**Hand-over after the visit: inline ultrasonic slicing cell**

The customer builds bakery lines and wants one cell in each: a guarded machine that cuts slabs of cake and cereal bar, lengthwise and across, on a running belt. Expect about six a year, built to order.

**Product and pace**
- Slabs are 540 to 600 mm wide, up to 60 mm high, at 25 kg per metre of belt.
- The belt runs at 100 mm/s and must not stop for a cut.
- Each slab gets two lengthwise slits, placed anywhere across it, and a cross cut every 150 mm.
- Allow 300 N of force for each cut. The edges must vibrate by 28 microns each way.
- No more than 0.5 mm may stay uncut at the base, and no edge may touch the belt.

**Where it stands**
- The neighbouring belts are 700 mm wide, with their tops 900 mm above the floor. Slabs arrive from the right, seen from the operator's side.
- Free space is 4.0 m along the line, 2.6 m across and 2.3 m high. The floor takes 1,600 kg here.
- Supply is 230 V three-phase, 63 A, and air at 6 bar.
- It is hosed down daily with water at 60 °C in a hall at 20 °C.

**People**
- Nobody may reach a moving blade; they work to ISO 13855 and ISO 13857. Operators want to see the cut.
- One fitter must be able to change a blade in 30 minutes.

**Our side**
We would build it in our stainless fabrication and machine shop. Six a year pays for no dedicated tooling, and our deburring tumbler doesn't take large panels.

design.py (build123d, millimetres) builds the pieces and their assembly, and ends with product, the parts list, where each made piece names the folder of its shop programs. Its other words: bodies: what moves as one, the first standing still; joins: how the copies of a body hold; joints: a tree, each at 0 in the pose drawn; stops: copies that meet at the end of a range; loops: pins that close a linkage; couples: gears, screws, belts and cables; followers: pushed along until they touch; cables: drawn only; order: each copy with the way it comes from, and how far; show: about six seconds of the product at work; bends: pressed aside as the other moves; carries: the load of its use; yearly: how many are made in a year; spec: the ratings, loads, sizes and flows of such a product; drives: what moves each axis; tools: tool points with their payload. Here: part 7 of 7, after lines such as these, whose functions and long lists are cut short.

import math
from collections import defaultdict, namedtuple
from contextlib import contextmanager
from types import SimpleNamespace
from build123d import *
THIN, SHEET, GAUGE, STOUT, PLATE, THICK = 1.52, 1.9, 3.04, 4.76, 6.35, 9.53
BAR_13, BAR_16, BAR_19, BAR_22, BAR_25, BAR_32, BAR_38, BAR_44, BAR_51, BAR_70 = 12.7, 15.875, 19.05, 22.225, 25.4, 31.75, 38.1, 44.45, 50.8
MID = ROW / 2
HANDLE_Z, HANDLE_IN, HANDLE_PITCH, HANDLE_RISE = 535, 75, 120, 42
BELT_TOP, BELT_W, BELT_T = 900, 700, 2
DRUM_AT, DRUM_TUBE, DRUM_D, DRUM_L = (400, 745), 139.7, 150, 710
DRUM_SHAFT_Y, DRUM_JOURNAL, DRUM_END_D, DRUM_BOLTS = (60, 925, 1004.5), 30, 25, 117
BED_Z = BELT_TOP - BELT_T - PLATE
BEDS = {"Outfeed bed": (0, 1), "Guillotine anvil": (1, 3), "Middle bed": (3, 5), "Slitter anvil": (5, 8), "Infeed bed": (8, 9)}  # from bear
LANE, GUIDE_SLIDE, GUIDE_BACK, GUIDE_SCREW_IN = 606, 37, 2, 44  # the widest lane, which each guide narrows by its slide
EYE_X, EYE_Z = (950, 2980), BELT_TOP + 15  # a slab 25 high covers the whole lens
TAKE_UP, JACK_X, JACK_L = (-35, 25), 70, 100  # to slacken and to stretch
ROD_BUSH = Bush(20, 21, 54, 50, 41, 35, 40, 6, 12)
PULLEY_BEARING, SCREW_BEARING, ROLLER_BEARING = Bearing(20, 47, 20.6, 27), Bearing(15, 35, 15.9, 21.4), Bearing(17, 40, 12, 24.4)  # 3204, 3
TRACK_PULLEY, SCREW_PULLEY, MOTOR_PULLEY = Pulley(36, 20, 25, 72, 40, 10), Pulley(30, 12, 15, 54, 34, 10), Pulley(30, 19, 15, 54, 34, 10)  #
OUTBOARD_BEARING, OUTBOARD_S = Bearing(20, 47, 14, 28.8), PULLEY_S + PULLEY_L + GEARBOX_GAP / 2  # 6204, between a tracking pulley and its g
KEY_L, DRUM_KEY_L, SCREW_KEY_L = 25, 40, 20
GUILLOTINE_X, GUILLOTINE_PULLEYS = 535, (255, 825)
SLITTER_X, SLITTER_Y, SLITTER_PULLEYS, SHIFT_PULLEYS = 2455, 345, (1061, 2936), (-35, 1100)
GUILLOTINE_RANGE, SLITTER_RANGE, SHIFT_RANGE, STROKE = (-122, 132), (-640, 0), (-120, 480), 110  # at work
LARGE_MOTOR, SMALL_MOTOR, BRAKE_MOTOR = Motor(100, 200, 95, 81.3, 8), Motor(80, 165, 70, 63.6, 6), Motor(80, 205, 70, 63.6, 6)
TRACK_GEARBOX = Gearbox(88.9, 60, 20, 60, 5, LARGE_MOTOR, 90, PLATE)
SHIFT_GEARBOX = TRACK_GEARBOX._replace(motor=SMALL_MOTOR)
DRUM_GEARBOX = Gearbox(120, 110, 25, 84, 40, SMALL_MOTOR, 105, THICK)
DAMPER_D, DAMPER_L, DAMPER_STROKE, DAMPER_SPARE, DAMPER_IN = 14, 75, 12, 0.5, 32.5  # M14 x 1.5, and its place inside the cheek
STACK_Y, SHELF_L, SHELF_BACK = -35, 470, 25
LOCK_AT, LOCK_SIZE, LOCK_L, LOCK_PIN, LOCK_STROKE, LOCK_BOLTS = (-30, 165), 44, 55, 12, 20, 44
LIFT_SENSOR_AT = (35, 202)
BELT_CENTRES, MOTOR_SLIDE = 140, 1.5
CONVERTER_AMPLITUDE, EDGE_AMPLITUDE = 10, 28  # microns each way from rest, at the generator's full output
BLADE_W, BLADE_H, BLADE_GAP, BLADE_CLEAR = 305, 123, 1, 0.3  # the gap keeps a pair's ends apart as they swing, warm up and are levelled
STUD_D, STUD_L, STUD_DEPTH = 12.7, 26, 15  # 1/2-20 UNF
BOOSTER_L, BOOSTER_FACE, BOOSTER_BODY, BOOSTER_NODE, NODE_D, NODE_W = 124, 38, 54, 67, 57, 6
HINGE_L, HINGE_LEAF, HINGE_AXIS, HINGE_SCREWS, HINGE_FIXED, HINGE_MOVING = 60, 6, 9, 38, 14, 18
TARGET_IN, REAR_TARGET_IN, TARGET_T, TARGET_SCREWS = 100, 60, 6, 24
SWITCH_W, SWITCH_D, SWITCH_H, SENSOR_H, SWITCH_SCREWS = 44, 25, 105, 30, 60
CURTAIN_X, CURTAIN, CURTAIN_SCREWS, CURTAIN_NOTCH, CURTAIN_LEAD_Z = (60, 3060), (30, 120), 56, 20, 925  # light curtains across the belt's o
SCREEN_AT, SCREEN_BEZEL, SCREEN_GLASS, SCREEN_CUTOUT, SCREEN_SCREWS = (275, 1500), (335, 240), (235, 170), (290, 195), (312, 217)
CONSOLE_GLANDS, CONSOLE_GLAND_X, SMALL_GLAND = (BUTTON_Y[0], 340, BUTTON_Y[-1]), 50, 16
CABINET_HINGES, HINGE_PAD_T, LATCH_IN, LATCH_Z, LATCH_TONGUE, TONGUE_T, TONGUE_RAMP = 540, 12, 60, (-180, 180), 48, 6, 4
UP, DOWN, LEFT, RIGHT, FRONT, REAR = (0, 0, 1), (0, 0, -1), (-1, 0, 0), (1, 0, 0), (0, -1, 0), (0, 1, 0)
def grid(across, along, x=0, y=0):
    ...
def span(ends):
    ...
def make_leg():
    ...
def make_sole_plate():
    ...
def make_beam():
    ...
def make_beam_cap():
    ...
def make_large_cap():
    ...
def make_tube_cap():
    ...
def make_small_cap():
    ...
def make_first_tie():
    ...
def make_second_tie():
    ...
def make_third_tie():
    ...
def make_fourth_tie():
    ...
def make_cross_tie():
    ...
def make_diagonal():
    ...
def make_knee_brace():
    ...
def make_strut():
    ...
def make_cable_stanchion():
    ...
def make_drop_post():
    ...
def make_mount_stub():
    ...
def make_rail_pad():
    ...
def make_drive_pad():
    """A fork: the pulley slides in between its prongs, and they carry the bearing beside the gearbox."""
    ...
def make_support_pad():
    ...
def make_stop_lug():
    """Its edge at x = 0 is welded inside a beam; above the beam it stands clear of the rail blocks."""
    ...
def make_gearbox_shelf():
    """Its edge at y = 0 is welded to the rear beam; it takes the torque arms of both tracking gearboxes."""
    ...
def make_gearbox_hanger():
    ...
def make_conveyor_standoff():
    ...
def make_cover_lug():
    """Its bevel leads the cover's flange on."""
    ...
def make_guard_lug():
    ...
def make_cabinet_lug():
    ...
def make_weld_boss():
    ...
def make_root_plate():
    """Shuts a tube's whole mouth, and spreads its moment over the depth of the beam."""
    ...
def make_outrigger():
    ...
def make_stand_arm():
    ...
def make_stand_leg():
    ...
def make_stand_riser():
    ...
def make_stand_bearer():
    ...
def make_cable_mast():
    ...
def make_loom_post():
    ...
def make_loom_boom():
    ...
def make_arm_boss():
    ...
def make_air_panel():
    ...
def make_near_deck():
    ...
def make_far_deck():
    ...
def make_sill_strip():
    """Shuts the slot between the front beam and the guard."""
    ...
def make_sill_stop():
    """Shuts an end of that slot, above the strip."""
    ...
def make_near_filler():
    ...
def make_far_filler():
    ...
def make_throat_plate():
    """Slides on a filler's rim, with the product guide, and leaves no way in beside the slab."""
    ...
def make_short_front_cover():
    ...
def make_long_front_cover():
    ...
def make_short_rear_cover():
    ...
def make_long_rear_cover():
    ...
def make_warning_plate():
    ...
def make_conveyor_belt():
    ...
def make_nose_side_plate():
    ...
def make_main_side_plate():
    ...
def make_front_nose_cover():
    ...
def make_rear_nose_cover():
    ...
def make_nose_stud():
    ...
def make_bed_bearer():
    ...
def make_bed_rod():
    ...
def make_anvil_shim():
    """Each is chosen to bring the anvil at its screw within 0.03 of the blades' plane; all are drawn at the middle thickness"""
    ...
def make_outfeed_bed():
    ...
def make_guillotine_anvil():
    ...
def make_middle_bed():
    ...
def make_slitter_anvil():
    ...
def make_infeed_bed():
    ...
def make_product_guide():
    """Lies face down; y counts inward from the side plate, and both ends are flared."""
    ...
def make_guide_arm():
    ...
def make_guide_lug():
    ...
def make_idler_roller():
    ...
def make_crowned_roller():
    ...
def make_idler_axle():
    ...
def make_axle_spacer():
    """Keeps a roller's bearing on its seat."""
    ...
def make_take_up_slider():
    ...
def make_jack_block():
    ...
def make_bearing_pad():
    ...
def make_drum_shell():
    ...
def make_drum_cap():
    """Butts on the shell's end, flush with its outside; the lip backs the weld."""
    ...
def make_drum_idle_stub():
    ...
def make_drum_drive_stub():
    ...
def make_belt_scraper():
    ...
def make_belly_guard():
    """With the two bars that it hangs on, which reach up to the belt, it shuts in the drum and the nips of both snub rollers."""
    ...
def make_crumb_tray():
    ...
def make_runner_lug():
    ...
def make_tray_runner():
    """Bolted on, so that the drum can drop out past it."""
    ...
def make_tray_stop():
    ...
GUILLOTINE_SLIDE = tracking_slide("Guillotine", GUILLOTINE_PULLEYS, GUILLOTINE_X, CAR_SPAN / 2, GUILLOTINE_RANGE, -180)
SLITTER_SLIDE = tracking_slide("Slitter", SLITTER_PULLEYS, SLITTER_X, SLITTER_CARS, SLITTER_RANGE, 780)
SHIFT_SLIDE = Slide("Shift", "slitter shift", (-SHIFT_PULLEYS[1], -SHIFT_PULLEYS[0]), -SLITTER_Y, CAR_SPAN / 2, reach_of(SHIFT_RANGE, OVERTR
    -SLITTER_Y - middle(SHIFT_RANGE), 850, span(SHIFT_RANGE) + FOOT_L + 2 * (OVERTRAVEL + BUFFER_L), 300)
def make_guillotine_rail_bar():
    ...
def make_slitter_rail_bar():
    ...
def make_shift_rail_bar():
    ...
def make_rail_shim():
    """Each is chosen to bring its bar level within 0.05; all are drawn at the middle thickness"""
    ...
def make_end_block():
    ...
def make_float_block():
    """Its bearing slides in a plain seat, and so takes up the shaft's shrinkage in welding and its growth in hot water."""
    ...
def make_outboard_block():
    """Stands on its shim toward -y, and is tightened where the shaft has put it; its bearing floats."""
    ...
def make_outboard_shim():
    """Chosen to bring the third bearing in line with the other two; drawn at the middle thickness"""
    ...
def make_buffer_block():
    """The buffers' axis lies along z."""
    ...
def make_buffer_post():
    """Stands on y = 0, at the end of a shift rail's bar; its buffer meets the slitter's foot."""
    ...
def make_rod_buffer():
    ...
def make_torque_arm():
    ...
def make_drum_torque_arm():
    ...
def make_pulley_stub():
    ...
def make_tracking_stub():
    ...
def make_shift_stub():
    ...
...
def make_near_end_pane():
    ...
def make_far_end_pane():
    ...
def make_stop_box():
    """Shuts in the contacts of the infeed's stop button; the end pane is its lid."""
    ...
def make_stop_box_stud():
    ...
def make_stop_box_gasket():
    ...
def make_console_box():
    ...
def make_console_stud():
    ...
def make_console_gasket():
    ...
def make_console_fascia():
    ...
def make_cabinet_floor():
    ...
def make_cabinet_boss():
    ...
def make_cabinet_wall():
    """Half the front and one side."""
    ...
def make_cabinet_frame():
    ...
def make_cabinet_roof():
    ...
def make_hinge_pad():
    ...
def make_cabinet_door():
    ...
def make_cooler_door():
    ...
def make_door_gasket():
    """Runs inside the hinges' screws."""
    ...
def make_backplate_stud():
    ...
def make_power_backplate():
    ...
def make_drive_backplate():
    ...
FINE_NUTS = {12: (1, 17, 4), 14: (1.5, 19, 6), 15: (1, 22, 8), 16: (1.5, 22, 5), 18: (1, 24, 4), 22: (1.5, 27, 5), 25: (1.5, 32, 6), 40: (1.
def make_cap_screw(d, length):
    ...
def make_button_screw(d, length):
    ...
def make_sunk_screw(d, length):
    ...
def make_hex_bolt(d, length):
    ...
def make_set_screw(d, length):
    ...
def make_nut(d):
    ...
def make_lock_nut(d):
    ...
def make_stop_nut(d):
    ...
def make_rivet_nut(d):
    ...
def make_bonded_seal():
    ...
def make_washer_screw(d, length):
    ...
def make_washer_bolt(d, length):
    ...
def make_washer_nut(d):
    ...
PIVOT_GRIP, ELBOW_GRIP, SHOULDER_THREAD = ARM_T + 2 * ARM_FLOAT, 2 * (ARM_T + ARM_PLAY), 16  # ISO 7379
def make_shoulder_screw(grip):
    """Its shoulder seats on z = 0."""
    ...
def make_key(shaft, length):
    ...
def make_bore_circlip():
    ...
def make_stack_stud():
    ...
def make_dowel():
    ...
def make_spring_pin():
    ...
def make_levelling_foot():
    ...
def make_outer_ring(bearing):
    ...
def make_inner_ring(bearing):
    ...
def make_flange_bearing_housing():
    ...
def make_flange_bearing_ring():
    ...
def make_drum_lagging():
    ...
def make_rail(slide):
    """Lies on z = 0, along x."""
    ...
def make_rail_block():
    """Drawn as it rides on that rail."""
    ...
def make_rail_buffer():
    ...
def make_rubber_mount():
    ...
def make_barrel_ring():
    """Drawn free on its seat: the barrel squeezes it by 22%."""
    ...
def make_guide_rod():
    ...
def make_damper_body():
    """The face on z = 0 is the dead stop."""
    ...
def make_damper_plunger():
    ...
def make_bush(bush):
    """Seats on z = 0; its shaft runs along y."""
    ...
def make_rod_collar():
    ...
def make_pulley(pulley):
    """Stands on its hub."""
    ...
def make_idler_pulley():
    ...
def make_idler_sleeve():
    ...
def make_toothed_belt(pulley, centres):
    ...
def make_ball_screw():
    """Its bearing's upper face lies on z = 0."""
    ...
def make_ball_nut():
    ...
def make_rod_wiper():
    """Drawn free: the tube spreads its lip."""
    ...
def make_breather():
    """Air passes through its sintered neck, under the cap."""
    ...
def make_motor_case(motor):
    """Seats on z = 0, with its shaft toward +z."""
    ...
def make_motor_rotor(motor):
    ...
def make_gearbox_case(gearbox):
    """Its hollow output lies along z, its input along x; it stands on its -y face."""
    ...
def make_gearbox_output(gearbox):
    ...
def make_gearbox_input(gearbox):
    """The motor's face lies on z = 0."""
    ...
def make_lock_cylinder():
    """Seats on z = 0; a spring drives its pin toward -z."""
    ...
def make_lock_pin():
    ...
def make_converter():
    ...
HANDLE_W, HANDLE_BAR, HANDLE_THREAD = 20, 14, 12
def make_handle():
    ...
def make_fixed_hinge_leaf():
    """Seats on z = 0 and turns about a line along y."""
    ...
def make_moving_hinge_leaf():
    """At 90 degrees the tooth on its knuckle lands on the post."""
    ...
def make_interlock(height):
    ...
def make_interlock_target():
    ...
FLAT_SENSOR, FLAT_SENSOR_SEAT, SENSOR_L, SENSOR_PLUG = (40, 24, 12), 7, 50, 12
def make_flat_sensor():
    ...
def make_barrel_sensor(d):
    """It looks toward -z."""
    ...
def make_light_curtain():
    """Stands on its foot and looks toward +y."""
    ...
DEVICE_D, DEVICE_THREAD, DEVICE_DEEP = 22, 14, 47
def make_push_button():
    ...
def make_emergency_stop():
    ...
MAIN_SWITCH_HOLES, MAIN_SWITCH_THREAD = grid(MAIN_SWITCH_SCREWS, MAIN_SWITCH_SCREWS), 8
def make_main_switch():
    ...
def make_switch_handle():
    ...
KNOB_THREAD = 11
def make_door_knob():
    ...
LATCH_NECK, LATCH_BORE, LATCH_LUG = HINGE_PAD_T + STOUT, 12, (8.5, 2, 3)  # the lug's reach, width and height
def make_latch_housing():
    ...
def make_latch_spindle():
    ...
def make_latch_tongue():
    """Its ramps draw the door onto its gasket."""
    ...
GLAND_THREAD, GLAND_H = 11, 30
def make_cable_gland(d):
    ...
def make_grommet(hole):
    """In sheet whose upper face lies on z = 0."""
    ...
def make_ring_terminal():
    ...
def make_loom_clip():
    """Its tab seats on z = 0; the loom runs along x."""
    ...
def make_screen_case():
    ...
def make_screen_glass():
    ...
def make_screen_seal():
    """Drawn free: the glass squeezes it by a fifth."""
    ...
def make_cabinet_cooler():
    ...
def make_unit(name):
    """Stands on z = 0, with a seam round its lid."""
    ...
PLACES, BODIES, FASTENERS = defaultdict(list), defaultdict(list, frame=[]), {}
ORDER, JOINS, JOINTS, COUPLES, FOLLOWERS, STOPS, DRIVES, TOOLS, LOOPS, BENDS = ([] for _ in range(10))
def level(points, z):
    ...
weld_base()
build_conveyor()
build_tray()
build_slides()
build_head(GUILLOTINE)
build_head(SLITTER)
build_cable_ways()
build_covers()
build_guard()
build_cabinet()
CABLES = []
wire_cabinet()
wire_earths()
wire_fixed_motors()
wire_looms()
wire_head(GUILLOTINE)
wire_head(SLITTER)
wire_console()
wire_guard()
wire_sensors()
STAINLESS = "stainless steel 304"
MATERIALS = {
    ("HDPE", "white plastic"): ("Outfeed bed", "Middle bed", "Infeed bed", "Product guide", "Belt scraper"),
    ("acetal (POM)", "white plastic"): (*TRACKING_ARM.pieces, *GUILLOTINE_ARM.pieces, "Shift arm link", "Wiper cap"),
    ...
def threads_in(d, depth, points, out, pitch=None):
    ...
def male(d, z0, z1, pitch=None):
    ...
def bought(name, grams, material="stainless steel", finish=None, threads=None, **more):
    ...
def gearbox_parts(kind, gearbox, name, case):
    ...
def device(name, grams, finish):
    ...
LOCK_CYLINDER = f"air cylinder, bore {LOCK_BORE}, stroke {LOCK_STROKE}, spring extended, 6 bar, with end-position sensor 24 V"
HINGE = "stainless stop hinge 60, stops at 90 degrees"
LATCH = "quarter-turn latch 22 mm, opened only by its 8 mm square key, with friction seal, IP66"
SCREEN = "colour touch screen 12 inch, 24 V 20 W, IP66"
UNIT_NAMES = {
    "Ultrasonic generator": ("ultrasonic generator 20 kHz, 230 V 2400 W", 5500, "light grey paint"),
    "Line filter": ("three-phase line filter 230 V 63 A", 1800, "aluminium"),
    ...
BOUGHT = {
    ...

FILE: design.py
    **gearbox_parts("Shift", SHIFT_GEARBOX, "right-angle hollow-shaft servo gearbox 5:1, bore 20, 70 N m, for an 80 flange", 3600),
    **gearbox_parts("Drum", DRUM_GEARBOX, "right-angle hollow-shaft helical-bevel gearbox 40:1, bore 25, 200 N m", 6500),
    "Lock cylinder": bought(LOCK_CYLINDER, 330),
    "Lock pin": bought(LOCK_CYLINDER, 75),
    "Converter": bought(f"ultrasonic converter 20 kHz, 2400 W, {2 * CONVERTER_AMPLITUDE} microns peak to peak, air cooled, stainless case", 1500,
        threads=threads_in(STUD_D, STUD_DEPTH, [(0, 0, 0)], DOWN)),
    "Loom clip": bought("stainless P-clip for a 30 loom, M5", 32),
    "Handle": bought(f"bridge handle, holes {HANDLE_PITCH} apart, M6 inserts", 60, "pa6", "black plastic",
        threads_in(6, HANDLE_THREAD, [(0, side * HANDLE_PITCH / 2, 0) for side in (-1, 1)], DOWN)),
    "Fixed hinge leaf": bought(HINGE, 90),
    "Moving hinge leaf": bought(HINGE, 75, threads=threads_in(5, HINGE_LEAF, [(HINGE_MOVING, y, 0) for y in hinge_heights([0])], DOWN)),
    "Latch housing": bought(LATCH, 35, threads=male(DEVICE_D, 0, 0.1 - LATCH_NECK, 1.5)),
    "Latch spindle": bought(LATCH, 32, threads=threads_in(5, 10, [(0, 0, 0.3 - TONGUE_T - LATCH_NECK)], DOWN)),
    "Latch tongue": bought(f"stainless tongue {LATCH_TONGUE} with ramps, 8 square, for a quarter-turn latch", 45),
    "Door knob": bought("clear knob 20 with an M5 insert", 6, "PC", "clear", threads_in(5, KNOB_THREAD, [(0, 0, 0)], DOWN)),
    "Cabinet cooler": bought("closed-loop cabinet cooler 230 V 450 W, 800 W cooling, NEMA 4X, with its gasket", 22000),
    "Door switch": bought("coded guard-locking switch 24 V 5 W, two channels, 500 N magnet", 260, "pa6", "red plastic"),
    "Door sensor": bought("coded guard-locking switch, low form, 24 V 5 W, two channels, 250 N magnet", 90, "pa6", "grey plastic"),
    "Interlock target": bought("coded target for a guard switch", 20,
        threads=threads_in(4, TARGET_T, [(side * TARGET_SCREWS / 2, 0, 0) for side in (-1, 1)], DOWN)),
    "Home sensor": bought("flat inductive sensor 24 V PNP, range 8 on all metals", 25, "pa6", "black plastic"),
    "Barrel sensor": bought("inductive sensor M12 x 1, 24 V PNP, range 4 on all metals", 25, threads=male(12, 0, SENSOR_L, 1)),
    **{f"Curtain {role}": bought(f"safety light curtain {role}, type 4, 14 mm resolution, {CURTAIN[1]} high, 10 ms, with partial muting, 24 V 3 W, IP69K", 190, "aluminium")
        for role in ("sender", "receiver")},
    "Muting sensor": bought("diffuse photo-eye M18 x 1 with background suppression, range 100, 24 V PNP, IP69K", 50, threads=male(18, 0, SENSOR_L, 1)),
    "Photo-eye": bought("through-beam photo-eye M18 x 1, 24 V PNP", 50, threads=male(18, 0, SENSOR_L, 1)),
    "Emergency stop": device("emergency stop button 22 mm, 40 mm head, twist release, 2 NC", 60, "red plastic"),
    **{f"{colour} button": device(f"industrial push button 22 mm, momentary, {colour.lower()}, 24 V", 35, f"{colour.lower()} plastic")
        for colour in ("Red", "White", "Green")},
    "Main switch": bought("main switch 230 V 63 A, 3 poles, panel mount", 320, "pa6", "light grey plastic",
        threads_in(4, MAIN_SWITCH_THREAD, level(MAIN_SWITCH_HOLES, 0), UP)),
    "Switch handle": bought("padlockable rotary handle 64 x 64 with its shaft and gasket, IP66", 80, "pa6", "red plastic"),
    **{f"Gland M{d}": bought(f"cable gland M{d} x 1.5, nylon, IP68", grams, "pa6", "black plastic", male(d, 0, -GLAND_THREAD, 1.5))
        for d, grams in ((SMALL_GLAND, 9), (25, 19), (40, 40))},
    "Screen case": bought(SCREEN, 2300, "aluminium", "white paint", threads_in(4, 7, level(grid(*SCREEN_SCREWS), 0), DOWN)),
    "Screen seal": bought(SCREEN, 12, "silicone", "black rubber"),
    "Screen glass": bought(SCREEN, 190, "glass", "#2c3440 plastic"),
    **{piece: bought(name, grams, "steel" if "steel" in finish or "paint" in finish else "pa6", finish) for piece, (name, grams, finish) in UNIT_NAMES.items()},
}


FINE_THREADS = {
    "Nose side plate": threads_in(18, PLATE, [(EYE_X[0], EYE_Z, 0)], DOWN, 1),
    "Main side plate": threads_in(18, PLATE, [(EYE_X[1], EYE_Z, 0)], DOWN, 1),
    **{f"{end} sensor lug": threads_in(18, PLATE, [(0, reach, 0)], DOWN, 1) for end, reach in zip(("Outfeed", "Infeed"), MUTING_REACH)},
    "Stop block": threads_in(DAMPER_D, BAR_38, [(DAMPER_IN, 0, BAR_38 / 2)], UP, FINE_NUTS[DAMPER_D][0]),
    "Lock cheek": threads_in(12, THICK, [(*LIFT_SENSOR_AT, 0)], DOWN, 1),
    "Booster": threads_in(STUD_D, STUD_DEPTH, [(0, 0, 0)], DOWN) + threads_in(STUD_D, STUD_DEPTH, [(0, 0, BOOSTER_L)], UP),
    "Blade": threads_in(STUD_D, STUD_DEPTH, [(0, BLADE_H, 0)], REAR),
}


def made(piece):
    material, finish = next((key for key, names in MATERIALS.items() if piece in names), (STAINLESS, "stainless steel"))
    shape = "Front beam" if piece == "Rear beam" else piece
    return {"folder": shape.lower().replace(" ", "_").replace("-", "_"), "material": material, "finish": finish,
        **({"threads": FINE_THREADS[piece]} if piece in FINE_THREADS else {})}


def copies(piece, part):
    return [place * part for place in PLACES[piece]]


if __name__ == "__main__":
    assembly = Compound(children=[
        *copies("Front beam", make_beam()),  # Front beam
        *copies("Leg", make_leg()),  # Leg
        *copies("Sole plate", make_sole_plate()),  # Sole plate
        *copies("Beam cap", make_beam_cap()),  # Beam cap
        *copies("First tie", make_first_tie()),  # First tie
        *copies("Second tie", make_second_tie()),  # Second tie
        *copies("Third tie", make_third_tie()),  # Third tie
        *copies("Fourth tie", make_fourth_tie()),  # Fourth tie
        *copies("Knee brace", make_knee_brace()),  # Knee brace
        *copies("Cable stanchion", make_cable_stanchion()),  # Cable stanchion
        *copies("Rail pad", make_rail_pad()),  # Rail pad
        *copies("Drive pad", make_drive_pad()),  # Drive pad
        *copies("Near filler", make_near_filler()),  # Near filler
        *copies("Weld boss", make_weld_boss()),  # Weld boss
        *copies("Far filler", make_far_filler()),  # Far filler
        *copies("Support pad", make_support_pad()),  # Support pad
        *copies("Stop lug", make_stop_lug()),  # Stop lug
        *copies("Mount stub", make_mount_stub()),  # Mount stub
        *copies("Large cap", make_large_cap()),  # Large cap
        *copies("Conveyor standoff", make_conveyor_standoff()),  # Conveyor standoff
        *copies("Cover lug", make_cover_lug()),  # Cover lug
        *copies("Drop post", make_drop_post()),  # Drop post
        *copies("Strut", make_strut()),  # Strut
        *copies("Air panel", make_air_panel()),  # Air panel
        *copies("Guard lug", make_guard_lug()),  # Guard lug
        *copies("Sill strip", make_sill_strip()),  # Sill strip
        *copies("Sill stop", make_sill_stop()),  # Sill stop
        *copies("Cross tie", make_cross_tie()),  # Cross tie
        *copies("Diagonal", make_diagonal()),  # Diagonal
        *copies("Rear beam", make_beam()),  # Rear beam
        *copies("Runner lug", make_runner_lug()),  # Runner lug
        *copies("Tray runner", make_tray_runner()),  # Tray runner
        *copies("Tray stop", make_tray_stop()),  # Tray stop
        *copies("Gearbox hanger", make_gearbox_hanger()),  # Gearbox hanger
        *copies("Root plate", make_root_plate()),  # Root plate
        *copies("Outrigger", make_outrigger()),  # Outrigger
        *copies("Stand arm", make_stand_arm()),  # Stand arm
        *copies("Near deck", make_near_deck()),  # Near deck
        *copies("Far deck", make_far_deck()),  # Far deck
        *copies("Gearbox shelf", make_gearbox_shelf()),  # Gearbox shelf
        *copies("Tube cap", make_tube_cap()),  # Tube cap
        *copies("Cable mast", make_cable_mast()),  # Cable mast
        *copies("Small cap", make_small_cap()),  # Small cap
        *copies("Arm boss", make_arm_boss()),  # Arm boss
        *copies("Loom post", make_loom_post()),  # Loom post
        *copies("Loom boom", make_loom_boom()),  # Loom boom
        *copies("Stand riser", make_stand_riser()),  # Stand riser
        *copies("Stand leg", make_stand_leg()),  # Stand leg
        *copies("Stand bearer", make_stand_bearer()),  # Stand bearer
        *copies("Cabinet lug", make_cabinet_lug()),  # Cabinet lug
        *copies("Ring terminal", make_ring_terminal()),  # Ring terminal
        *copies("Grommet 25", make_grommet(25)),  # Grommet 25
        *copies("Grommet 40", make_grommet(40)),  # Grommet 40
        *copies("Levelling foot", make_levelling_foot()),  # Levelling foot
        *copies("Nose side plate", make_nose_side_plate()),  # Nose side plate
        *copies("Bearing pad", make_bearing_pad()),  # Bearing pad
        *copies("Main side plate", make_main_side_plate()),  # Main side plate
        *copies("Jack block", make_jack_block()),  # Jack block
        *copies("Guide lug", make_guide_lug()),  # Guide lug
        *copies("Bed bearer", make_bed_bearer()),  # Bed bearer
        *copies("Bed rod", make_bed_rod()),  # Bed rod
        *copies("Belt scraper", make_belt_scraper()),  # Belt scraper
        *copies("Drum shell", make_drum_shell()),  # Drum shell
        *copies("Drum drive stub", make_drum_drive_stub()),  # Drum drive stub
        *copies("Drum cap", make_drum_cap()),  # Drum cap
        *copies("Drum idle stub", make_drum_idle_stub()),  # Drum idle stub
        *copies("Drum lagging", make_drum_lagging()),  # Drum lagging
        *copies("Flange bearing housing", make_flange_bearing_housing()),  # Flange bearing housing
        *copies("Flange bearing ring", make_flange_bearing_ring()),  # Flange bearing ring
        *copies("Drum key", make_key(DRUM_END_D, DRUM_KEY_L)),  # Drum key
        *copies("Rubber mount", make_rubber_mount()),  # Rubber mount
        *copies("Drum gearbox case", make_gearbox_case(DRUM_GEARBOX)),  # Drum gearbox case
        *copies("Drum gearbox output", make_gearbox_output(DRUM_GEARBOX)),  # Drum gearbox output
        *copies("Drum gearbox input", make_gearbox_input(DRUM_GEARBOX)),  # Drum gearbox input
        *copies("Drum torque arm", make_drum_torque_arm()),  # Drum torque arm
        *copies("Small motor case", make_motor_case(SMALL_MOTOR)),  # Small motor case
        *copies("Small motor rotor", make_motor_rotor(SMALL_MOTOR)),  # Small motor rotor
        *copies("Idler axle", make_idler_axle()),  # Idler axle
        *copies("Crowned roller", make_crowned_roller()),  # Crowned roller
        *copies("Roller bearing outer ring", make_outer_ring(ROLLER_BEARING)),  # Roller bearing outer ring
        *copies("Roller bearing inner ring", make_inner_ring(ROLLER_BEARING)),  # Roller bearing inner ring
        *copies("Axle spacer", make_axle_spacer()),  # Axle spacer
        *copies("Idler roller", make_idler_roller()),  # Idler roller
        *copies("Take-up slider", make_take_up_slider()),  # Take-up slider
        *copies("Jack screw", make_cap_screw(8, JACK_L)),  # Jack screw
        *copies("Front nose cover", make_front_nose_cover()),  # Front nose cover
        *copies("Nose stud", make_nose_stud()),  # Nose stud
        *copies("Photo-eye", make_barrel_sensor(18)),  # Photo-eye
        *copies("Rear nose cover", make_rear_nose_cover()),  # Rear nose cover
        *copies("Outfeed bed", make_outfeed_bed()),  # Outfeed bed
        *copies("Guillotine anvil", make_guillotine_anvil()),  # Guillotine anvil
        *copies("Anvil shim", make_anvil_shim()),  # Anvil shim
        *copies("Middle bed", make_middle_bed()),  # Middle bed
        *copies("Slitter anvil", make_slitter_anvil()),  # Slitter anvil
        *copies("Infeed bed", make_infeed_bed()),  # Infeed bed
        *copies("Conveyor belt", make_conveyor_belt()),  # Conveyor belt
        *copies("Belly guard", make_belly_guard()),  # Belly guard
        *copies("Product guide", make_product_guide()),  # Product guide
        *copies("Guide arm", make_guide_arm()),  # Guide arm
        *copies("Throat plate", make_throat_plate()),  # Throat plate
        *copies("Curtain sender", make_light_curtain()),  # Curtain sender
        *copies("Curtain receiver", make_light_curtain()),  # Curtain receiver
        *copies("Crumb tray", make_crumb_tray()),  # Crumb tray
        *copies("Handle", make_handle()),  # Handle
        *copies("Rail shim", make_rail_shim()),  # Rail shim
        *copies("Guillotine rail bar", make_guillotine_rail_bar()),  # Guillotine rail bar
        *copies("Guillotine rail", make_rail(GUILLOTINE_SLIDE)),  # Guillotine rail
        *copies("Rail block", make_rail_block()),  # Rail block
        *copies("End block", make_end_block()),  # End block
        *copies("Float block", make_float_block()),  # Float block
        *copies("Spring pin", make_spring_pin()),  # Spring pin
        *copies("Home sensor", make_flat_sensor()),  # Home sensor
        *copies("Tracking tube", make_tracking_tube()),  # Tracking tube
        *copies("Pulley stub", make_pulley_stub()),  # Pulley stub
        *copies("Tracking stub", make_tracking_stub()),  # Tracking stub
        *copies("Pulley bearing outer ring", make_outer_ring(PULLEY_BEARING)),  # Pulley bearing outer ring
        *copies("Pulley bearing inner ring", make_inner_ring(PULLEY_BEARING)),  # Pulley bearing inner ring
        *copies("Bore circlip", make_bore_circlip()),  # Bore circlip
        *copies("Shaft spacer", make_shaft_spacer()),  # Shaft spacer
        *copies("Float spacer", make_float_spacer()),  # Float spacer
        *copies("Pulley key", make_key(TRACK_PULLEY.bore, KEY_L)),  # Pulley key
        *copies("Track pulley", make_pulley(TRACK_PULLEY)),  # Track pulley
        *copies("Idler stub", make_idler_stub()),  # Idler stub
        *copies("Idler pulley", make_idler_pulley()),  # Idler pulley
        *copies("Idler sleeve", make_idler_sleeve()),  # Idler sleeve
        *copies("Guillotine belt", make_toothed_belt(TRACK_PULLEY, span(GUILLOTINE_PULLEYS))),  # Guillotine belt
        *copies("Saddle", make_saddle()),  # Saddle
        *copies("Buffer block", make_buffer_block()),  # Buffer block
        *copies("Rail buffer", make_rail_buffer()),  # Rail buffer
        *copies("Belt clamp", make_belt_clamp()),  # Belt clamp
        *copies("Gearbox spacer", make_gearbox_spacer()),  # Gearbox spacer
        *copies("Outboard spacer", make_outboard_spacer()),  # Outboard spacer
        *copies("Outboard shim", make_outboard_shim()),  # Outboard shim
        *copies("Outboard block", make_outboard_block()),  # Outboard block
        *copies("Outboard bearing outer ring", make_outer_ring(OUTBOARD_BEARING)),  # Outboard bearing outer ring
        *copies("Outboard bearing inner ring", make_inner_ring(OUTBOARD_BEARING)),  # Outboard bearing inner ring
        *copies("Tracking gearbox case", make_gearbox_case(TRACK_GEARBOX)),  # Tracking gearbox case
        *copies("Tracking gearbox output", make_gearbox_output(TRACK_GEARBOX)),  # Tracking gearbox output
        *copies("Tracking gearbox input", make_gearbox_input(TRACK_GEARBOX)),  # Tracking gearbox input
        *copies("Torque arm", make_torque_arm()),  # Torque arm
        *copies("Large motor case", make_motor_case(LARGE_MOTOR)),  # Large motor case
        *copies("Large motor rotor", make_motor_rotor(LARGE_MOTOR)),  # Large motor rotor
        *copies("Slitter rail bar", make_slitter_rail_bar()),  # Slitter rail bar
        *copies("Slitter rail", make_rail(SLITTER_SLIDE)),  # Slitter rail
        *copies("Slitter belt", make_toothed_belt(TRACK_PULLEY, span(SLITTER_PULLEYS))),  # Slitter belt
        *copies("Front carriage plate", make_front_carriage_plate()),  # Front carriage plate
        *copies("Rear carriage plate", make_rear_carriage_plate()),  # Rear carriage plate
        *copies("Arm post", make_arm_post()),  # Arm post
        *copies("Left cross beam", make_left_cross_beam()),  # Left cross beam
        *copies("Right cross beam", make_right_cross_beam()),  # Right cross beam
        *copies("Junction box", make_unit("Junction box")),  # Junction box
        *copies("Shift rail bar", make_shift_rail_bar()),  # Shift rail bar
        *copies("Shift rail", make_rail(SHIFT_SLIDE)),  # Shift rail
        *copies("Buffer post", make_buffer_post()),  # Buffer post
        *copies("Shift gearbox case", make_gearbox_case(SHIFT_GEARBOX)),  # Shift gearbox case
        *copies("Shift gearbox output", make_gearbox_output(SHIFT_GEARBOX)),  # Shift gearbox output
        *copies("Shift gearbox input", make_gearbox_input(SHIFT_GEARBOX)),  # Shift gearbox input
        *copies("Shift tube", make_shift_tube()),  # Shift tube
        *copies("Shift stub", make_shift_stub()),  # Shift stub
        *copies("Shift belt", make_toothed_belt(TRACK_PULLEY, span(SHIFT_PULLEYS))),  # Shift belt
        *copies("Carriage skirt", make_carriage_skirt()),  # Carriage skirt
        *copies("Arm bracket", make_arm_bracket()),  # Arm bracket
        *copies("Guillotine tie", make_guillotine_tie()),  # Guillotine tie
        *copies("Drive plate", make_drive_plate()),  # Drive plate
        *copies("Hood post", make_hood_post()),  # Hood post
        *copies("Arm lug", make_arm_lug()),  # Arm lug
        *copies("Tie flange", make_tie_flange()),  # Tie flange
        *copies("Plain cheek", make_plain_cheek()),  # Plain cheek
        *copies("Guillotine foot", make_guillotine_foot()),  # Guillotine foot
        *copies("Guillotine gusset", make_guillotine_gusset()),  # Guillotine gusset
        *copies("Rod lug", make_rod_lug()),  # Rod lug
        *copies("Lock cheek", make_lock_cheek()),  # Lock cheek

        *copies("Guillotine lock foot", make_guillotine_lock_foot()),  # Guillotine lock foot
        *copies("Ball screw", make_ball_screw()),  # Ball screw
        *copies("Ball nut", make_ball_nut()),  # Ball nut
        *copies("Guillotine thrust tube", make_guillotine_thrust_tube()),  # Guillotine thrust tube
        *copies("Nut carrier", make_nut_carrier()),  # Nut carrier
        *copies("Thrust plug", make_thrust_plug()),  # Thrust plug
        *copies("Screw housing", make_screw_housing()),  # Screw housing
        *copies("Barrel ring", make_barrel_ring()),  # Barrel ring
        *copies("Screw bearing outer ring", make_outer_ring(SCREW_BEARING)),  # Screw bearing outer ring
        *copies("Screw bearing inner ring", make_inner_ring(SCREW_BEARING)),  # Screw bearing inner ring
        *copies("Bearing nut", make_lock_nut(SCREW_BEARING.bore)),  # Bearing nut
        *copies("Screw barrel", make_screw_barrel()),  # Screw barrel
        *copies("Wiper cap", make_wiper_cap()),  # Wiper cap
        *copies("Rod wiper", make_rod_wiper()),  # Rod wiper
        *copies("Breather", make_breather()),  # Breather
        *copies("Screw key", make_key(SCREW_PULLEY.bore, SCREW_KEY_L)),  # Screw key
        *copies("Screw pulley", make_pulley(SCREW_PULLEY)),  # Screw pulley
        *copies("Brake motor case", make_motor_case(BRAKE_MOTOR)),  # Brake motor case
        *copies("Brake motor rotor", make_motor_rotor(BRAKE_MOTOR)),  # Brake motor rotor
        *copies("Motor pulley", make_pulley(MOTOR_PULLEY)),  # Motor pulley
        *copies("Plunge belt", make_toothed_belt(SCREW_PULLEY, BELT_CENTRES)),  # Plunge belt
        *copies("Hood gasket", make_hood_gasket()),  # Hood gasket
        *copies("Belt hood", make_belt_hood()),  # Belt hood
        *copies("Sensor hub", make_unit("Sensor hub")),  # Sensor hub
        *copies("Guillotine lift plate", make_guillotine_lift_plate()),  # Guillotine lift plate
        *copies("Stack shelf", make_stack_shelf()),  # Stack shelf
        *copies("Shelf rib", make_shelf_rib()),  # Shelf rib
        *copies("Lock lug", make_lock_lug()),  # Lock lug
        *copies("Striker", make_striker()),  # Striker
        *copies("Bush pad", make_bush_pad()),  # Bush pad
        *copies("Rod bush", make_bush(ROD_BUSH)),  # Rod bush
        *copies("Guide rod", make_guide_rod()),  # Guide rod
        *copies("Rod buffer", make_rod_buffer()),  # Rod buffer
        *copies("Rod collar", make_rod_collar()),  # Rod collar
        *copies("Stop block", make_stop_block()),  # Stop block
        *copies("Damper body", make_damper_body()),  # Damper body
        *copies("Damper plunger", make_damper_plunger()),  # Damper plunger
        *copies("Booster", make_booster()),  # Booster
        *copies("Nodal sleeve", make_nodal_sleeve()),  # Nodal sleeve
        *copies("Levelling plate", make_levelling_plate()),  # Levelling plate
        *copies("Dowel", make_dowel()),  # Dowel
        *copies("Clamp ring", make_clamp_ring()),  # Clamp ring
        *copies("Stack stud", make_stack_stud()),  # Stack stud
        *copies("Converter", make_converter()),  # Converter
        *copies("Blade", make_blade()),  # Blade
        *copies("Lock cylinder", make_lock_cylinder()),  # Lock cylinder
        *copies("Lock pin", make_lock_pin()),  # Lock pin
        *copies("Barrel sensor", make_barrel_sensor(12)),  # Barrel sensor
        *copies("Slitter tie", make_slitter_tie()),  # Slitter tie
        *copies("Slitter foot", make_slitter_foot()),  # Slitter foot
        *copies("Slitter gusset", make_slitter_gusset()),  # Slitter gusset
        *copies("Slitter lock foot", make_slitter_lock_foot()),  # Slitter lock foot
        *copies("Slitter thrust tube", make_slitter_thrust_tube()),  # Slitter thrust tube
        *copies("Slitter lift plate", make_slitter_lift_plate()),  # Slitter lift plate
        *copies("Lift ledge", make_lift_ledge()),  # Lift ledge
        *copies("Upper arm link", make_upper_arm_link()),  # Upper arm link
        *copies("Forearm link", make_forearm_link()),  # Forearm link
        *copies("Elbow screw", make_shoulder_screw(ELBOW_GRIP)),  # Elbow screw
        *copies("Pivot screw", make_shoulder_screw(PIVOT_GRIP)),  # Pivot screw
        *copies("Loom clip", make_loom_clip()),  # Loom clip
        *copies("Guillotine upper link", make_guillotine_upper_link()),  # Guillotine upper link
        *copies("Guillotine forearm link", make_guillotine_forearm_link()),  # Guillotine forearm link
        *copies("Shift arm link", make_shift_arm_link()),  # Shift arm link
        *copies("Interlock box", make_unit("Interlock box")),  # Interlock box
        *copies("Filter regulator", make_unit("Filter regulator")),  # Filter regulator
        *copies("Valve terminal", make_unit("Valve terminal")),  # Valve terminal
        *copies("Short front cover", make_short_front_cover()),  # Short front cover
        *copies("Warning plate", make_warning_plate()),  # Warning plate
        *copies("Long front cover", make_long_front_cover()),  # Long front cover
        *copies("Short rear cover", make_short_rear_cover()),  # Short rear cover
        *copies("Long rear cover", make_long_rear_cover()),  # Long rear cover
        *copies("Front sill", make_front_sill()),  # Front sill
        *copies("Slim post", make_slim_post()),  # Slim post
        *copies("Door post", make_door_post()),  # Door post
        *copies("Front top rail", make_front_top_rail()),  # Front top rail
        *copies("Left corner post", make_left_corner_post()),  # Left corner post
        *copies("Right corner post", make_right_corner_post()),  # Right corner post
        *copies("Guard tab", make_guard_tab()),  # Guard tab
        *copies("Near door stop", make_near_door_stop()),  # Near door stop
        *copies("Far door stop", make_far_door_stop()),  # Far door stop
        *copies("End rail", make_end_rail()),  # End rail
        *copies("Rear sill", make_rear_sill()),  # Rear sill
        *copies("Rear post", make_rear_post()),  # Rear post
        *copies("Rear top rail", make_rear_top_rail()),  # Rear top rail
        *copies("Service corner post", make_service_corner_post()),  # Service corner post
        *copies("Roof tie", make_roof_tie()),  # Roof tie
        *copies("Roof brace", make_roof_brace()),  # Roof brace
        *copies("Far post", make_far_post()),  # Far post
        *copies("Infeed shield", make_infeed_shield()),  # Infeed shield
        *copies("Outfeed sensor lug", make_outfeed_sensor_lug()),  # Outfeed sensor lug
        *copies("Infeed sensor lug", make_infeed_sensor_lug()),  # Infeed sensor lug
        *copies("Muting sensor", make_barrel_sensor(18)),  # Muting sensor
        *copies("Console post", make_console_post()),  # Console post
        *copies("Console leg", make_console_leg()),  # Console leg
        *copies("End brace", make_end_brace()),  # End brace
        *copies("Console box", make_console_box()),  # Console box
        *copies("Console stud", make_console_stud()),  # Console stud
        *copies("Door sensor", make_interlock(SENSOR_H)),  # Door sensor
        *copies("Door switch", make_interlock(SWITCH_H)),  # Door switch
        *copies("Console fascia", make_console_fascia()),  # Console fascia
        *copies("Console gasket", make_console_gasket()),  # Console gasket
        *copies("Screen case", make_screen_case()),  # Screen case
        *copies("Screen seal", make_screen_seal()),  # Screen seal
        *copies("Screen glass", make_screen_glass()),  # Screen glass
        *copies("Emergency stop", make_emergency_stop()),  # Emergency stop
        *copies("Red button", make_push_button()),  # Red button
        *copies("White button", make_push_button()),  # White button
        *copies("Green button", make_push_button()),  # Green button
        *copies("Bonded seal", make_bonded_seal()),  # Bonded seal
        *copies("Near end pane", make_near_end_pane()),  # Near end pane
        *copies("Far end pane", make_far_end_pane()),  # Far end pane
        *copies("Stop box gasket", make_stop_box_gasket()),  # Stop box gasket
        *copies("Stop box", make_stop_box()),  # Stop box
        *copies("Stop box stud", make_stop_box_stud()),  # Stop box stud
        *copies("Front pane", make_front_pane()),  # Front pane
        *copies("First rear pane", make_first_rear_pane()),  # First rear pane
        *copies("Interlock target", make_interlock_target()),  # Interlock target
        *copies("Second rear pane", make_second_rear_pane()),  # Second rear pane
        *copies("Third rear pane", make_third_rear_pane()),  # Third rear pane
        *copies("Near door", make_near_door()),  # Near door
        *copies("Door rib", make_door_rib()),  # Door rib
        *copies("Fixed hinge leaf", make_fixed_hinge_leaf()),  # Fixed hinge leaf
        *copies("Moving hinge leaf", make_moving_hinge_leaf()),  # Moving hinge leaf
        *copies("Hinge strip", make_hinge_strip()),  # Hinge strip
        *copies("Door knob", make_door_knob()),  # Door knob
        *copies("Far door", make_far_door()),  # Far door
        *copies("Rear door", make_rear_door()),  # Rear door
        *copies("Service door", make_service_door()),  # Service door
        *copies("Cabinet floor", make_cabinet_floor()),  # Cabinet floor
        *copies("Cabinet boss", make_cabinet_boss()),  # Cabinet boss
        *copies("Cabinet wall", make_cabinet_wall()),  # Cabinet wall
        *copies("Backplate stud", make_backplate_stud()),  # Backplate stud
        *copies("Cabinet roof", make_cabinet_roof()),  # Cabinet roof
        *copies("Cabinet frame", make_cabinet_frame()),  # Cabinet frame
        *copies("Hinge pad", make_hinge_pad()),  # Hinge pad
        *copies("Main switch", make_main_switch()),  # Main switch
        *copies("Switch handle", make_switch_handle()),  # Switch handle
        *copies("Power backplate", make_power_backplate()),  # Power backplate
        *copies("Ultrasonic generator", make_unit("Ultrasonic generator")),  # Ultrasonic generator
        *copies("Terminal strip", make_unit("Terminal strip")),  # Terminal strip
        *copies("Line filter", make_unit("Line filter")),  # Line filter
        *copies("Breaker block", make_unit("Breaker block")),  # Breaker block
        *copies("Safety contactor", make_unit("Safety contactor")),  # Safety contactor
        *copies("Generator breakers", make_unit("Generator breakers")),  # Generator breakers
        *copies("Drive backplate", make_drive_backplate()),  # Drive backplate
        *copies("Servo drive", make_unit("Servo drive")),  # Servo drive
        *copies("Network switch", make_unit("Network switch")),  # Network switch
        *copies("Circuit protector", make_unit("Circuit protector")),  # Circuit protector
        *copies("Power supply", make_unit("Power supply")),  # Power supply
        *copies("Motion controller", make_unit("Motion controller")),  # Motion controller
        *copies("Safety controller", make_unit("Safety controller")),  # Safety controller
        *copies("Drive breakers", make_unit("Drive breakers")),  # Drive breakers
        *copies("Cooler door", make_cooler_door()),  # Cooler door
        *copies("Door gasket", make_door_gasket()),  # Door gasket
        *copies("Latch housing", make_latch_housing()),  # Latch housing
        *copies("Latch spindle", make_latch_spindle()),  # Latch spindle
        *copies("Latch tongue", make_latch_tongue()),  # Latch tongue
        *copies("Cabinet door", make_cabinet_door()),  # Cabinet door
        *copies("Cabinet cooler", make_cabinet_cooler()),  # Cabinet cooler
        *copies("Button screw M4x8", make_button_screw(4, 8)),  # Button screw M4x8
        *copies("Button screw M4x12", make_button_screw(4, 12)),  # Button screw M4x12
        *copies("Button screw M4x20", make_button_screw(4, 20)),  # Button screw M4x20
        *copies("Button screw M5x8", make_button_screw(5, 8)),  # Button screw M5x8
        *copies("Button screw M5x10", make_button_screw(5, 10)),  # Button screw M5x10
        *copies("Button screw M5x16", make_button_screw(5, 16)),  # Button screw M5x16
        *copies("Button screw M6x12", make_button_screw(6, 12)),  # Button screw M6x12
        *copies("Button screw M6x16", make_button_screw(6, 16)),  # Button screw M6x16
        *copies("Button screw M6x20", make_button_screw(6, 20)),  # Button screw M6x20
        *copies("Cap screw M4x16", make_cap_screw(4, 16)),  # Cap screw M4x16
        *copies("Cap screw M5x8", make_cap_screw(5, 8)),  # Cap screw M5x8
        *copies("Cap screw M5x12", make_cap_screw(5, 12)),  # Cap screw M5x12
        *copies("Cap screw M5x16", make_cap_screw(5, 16)),  # Cap screw M5x16
        *copies("Cap screw M5x65", make_cap_screw(5, 65)),  # Cap screw M5x65
        *copies("Cap screw M6x10", make_cap_screw(6, 10)),  # Cap screw M6x10
        *copies("Cap screw M6x12", make_cap_screw(6, 12)),  # Cap screw M6x12
        *copies("Cap screw M6x20", make_cap_screw(6, 20)),  # Cap screw M6x20
        *copies("Cap screw M6x25", make_cap_screw(6, 25)),  # Cap screw M6x25
        *copies("Cap screw M6x30", make_cap_screw(6, 30)),  # Cap screw M6x30
        *copies("Cap screw M6x45", make_cap_screw(6, 45)),  # Cap screw M6x45
        *copies("Cap screw M6x100", make_cap_screw(6, 100)),  # Cap screw M6x100
        *copies("Cap screw M8x20", make_cap_screw(8, 20)),  # Cap screw M8x20
        *copies("Cap screw M8x25", make_cap_screw(8, 25)),  # Cap screw M8x25
        *copies("Cap screw M8x30", make_cap_screw(8, 30)),  # Cap screw M8x30
        *copies("Gland M16", make_cable_gland(16)),  # Gland M16
        *copies("Gland M25", make_cable_gland(25)),  # Gland M25
        *copies("Gland M40", make_cable_gland(40)),  # Gland M40
        *copies("Hex bolt M6x10", make_hex_bolt(6, 10)),  # Hex bolt M6x10
        *copies("Hex bolt M6x16", make_hex_bolt(6, 16)),  # Hex bolt M6x16
        *copies("Hex bolt M6x25", make_hex_bolt(6, 25)),  # Hex bolt M6x25
        *copies("Hex bolt M8x20", make_hex_bolt(8, 20)),  # Hex bolt M8x20
        *copies("Hex bolt M8x40", make_hex_bolt(8, 40)),  # Hex bolt M8x40
        *copies("Hex bolt M8x75", make_hex_bolt(8, 75)),  # Hex bolt M8x75
        *copies("Hex bolt M8x80", make_hex_bolt(8, 80)),  # Hex bolt M8x80
        *copies("Hex bolt M10x16", make_hex_bolt(10, 16)),  # Hex bolt M10x16
        *copies("Hex bolt M10x20", make_hex_bolt(10, 20)),  # Hex bolt M10x20
        *copies("Hex bolt M10x25", make_hex_bolt(10, 25)),  # Hex bolt M10x25
        *copies("Hex bolt M10x35", make_hex_bolt(10, 35)),  # Hex bolt M10x35
        *copies("Hex bolt M14x30", make_hex_bolt(14, 30)),  # Hex bolt M14x30
        *copies("Lock nut M12", make_lock_nut(12)),  # Lock nut M12
        *copies("Lock nut M14", make_lock_nut(14)),  # Lock nut M14
        *copies("Lock nut M16", make_lock_nut(16)),  # Lock nut M16
        *copies("Lock nut M18", make_lock_nut(18)),  # Lock nut M18
        *copies("Lock nut M22", make_lock_nut(22)),  # Lock nut M22
        *copies("Lock nut M25", make_lock_nut(25)),  # Lock nut M25
        *copies("Lock nut M40", make_lock_nut(40)),  # Lock nut M40
        *copies("Locking bolt M6x10", make_hex_bolt(6, 10)),  # Locking bolt M6x10
        *copies("Locking bolt M12x25", make_hex_bolt(12, 25)),  # Locking bolt M12x25
        *copies("Nut M4", make_nut(4)),  # Nut M4
        *copies("Nut M6", make_nut(6)),  # Nut M6
        *copies("Nut M8", make_nut(8)),  # Nut M8
        *copies("Nut M20", make_nut(20)),  # Nut M20
        *copies("Rivet nut M5", make_rivet_nut(5)),  # Rivet nut M5
        *copies("Rivet nut M6", make_rivet_nut(6)),  # Rivet nut M6
        *copies("Set screw M5x8", make_set_screw(5, 8)),  # Set screw M5x8
        *copies("Set screw M6x6", make_set_screw(6, 6)),  # Set screw M6x6
        *copies("Stop nut M6", make_stop_nut(6)),  # Stop nut M6
        *copies("Stop nut M10", make_stop_nut(10)),  # Stop nut M10
        *copies("Sunk screw M6x16", make_sunk_screw(6, 16)),  # Sunk screw M6x16
        *copies("Sunk screw M6x30", make_sunk_screw(6, 30)),  # Sunk screw M6x30
        *copies("Sunk screw M8x20", make_sunk_screw(8, 20)),  # Sunk screw M8x20
        *copies("Sunk screw M8x35", make_sunk_screw(8, 35)),  # Sunk screw M8x35
        *copies("Sunk screw M8x40", make_sunk_screw(8, 40)),  # Sunk screw M8x40
        *copies("Washer bolt M6x16", make_washer_bolt(6, 16)),  # Washer bolt M6x16
        *copies("Washer bolt M8x16", make_washer_bolt(8, 16)),  # Washer bolt M8x16
        *copies("Washer bolt M10x20", make_washer_bolt(10, 20)),  # Washer bolt M10x20
        *copies("Washer bolt M10x25", make_washer_bolt(10, 25)),  # Washer bolt M10x25
        *copies("Washer nut M6", make_washer_nut(6)),  # Washer nut M6
        *copies("Washer screw M6x20", make_washer_screw(6, 20)),  # Washer screw M6x20
    ])

CUTTING_FORCE = 300  # N, half a newton on each mm of edge
FEED = -360 / (math.pi * (DRUM_D + BELT_T))  # degrees of the drum for each mm along x


def cycle():
    """The slitter cuts two lanes while the guillotine makes two cross cuts; both follow the belt while their blades are down."""
    moves, belt, run, stroke_time = [], 0, 80, 0.8
    for lane, start in ((MID - LANE / 3 - STACK_Y - SLITTER_Y, 0), (MID + LANE / 3 - STACK_Y - SLITTER_Y, -400)):
        for x, z, seconds in ((0, 0, 1.4), (-run, -STROKE, stroke_time), (-2 * run, 0, stroke_time)):
            belt -= run * seconds / stroke_time
            axes = {"belt drum": round(belt * FEED), "slitter tracking": start + x, "slitter shift": lane,
                "slitter plunge": z, "guillotine tracking": run + x, "guillotine plunge": z}
            moves.append({"move": {"guillotine lock": LOCK_STROKE, "slitter lock": LOCK_STROKE, **axes}, "seconds": seconds, "steady": True})
    return moves


product = {
    "name": "Inline ultrasonic slitter and guillotine",
    "yearly": 6,
    "pieces": {piece: BOUGHT.get(piece) or made(piece) for piece in PLACES},
    "bodies": dict(BODIES),
    "joins": JOINS,
    "joints": JOINTS,
    "stops": STOPS,
    "loops": LOOPS,
    "couples": COUPLES,
    "followers": FOLLOWERS,
    "bends": BENDS,
    "drives": DRIVES,
    "tools": TOOLS,
    "cables": CABLES,
    "order": ORDER,
    "show": cycle(),
    "carries": [{"on": [f"{name}-1" for name in BEDS], "newtons": 880}],  # 25 kg of product a metre
    "spec": {
        "grams": 1300000,
        "volts": 230,
        "edge_microns": {"amplitude": EDGE_AMPLITUDE, "peak_to_peak": 2 * EDGE_AMPLITUDE},
        "loads": [{"on": "Guillotine anvil-1", "newtons": CUTTING_FORCE, "way": list(DOWN), "at": [GUILLOTINE_X, MID, BED_Z + PLATE]},
            {"joint": "guillotine plunge", "newtons": CUTTING_FORCE}],
    },
}
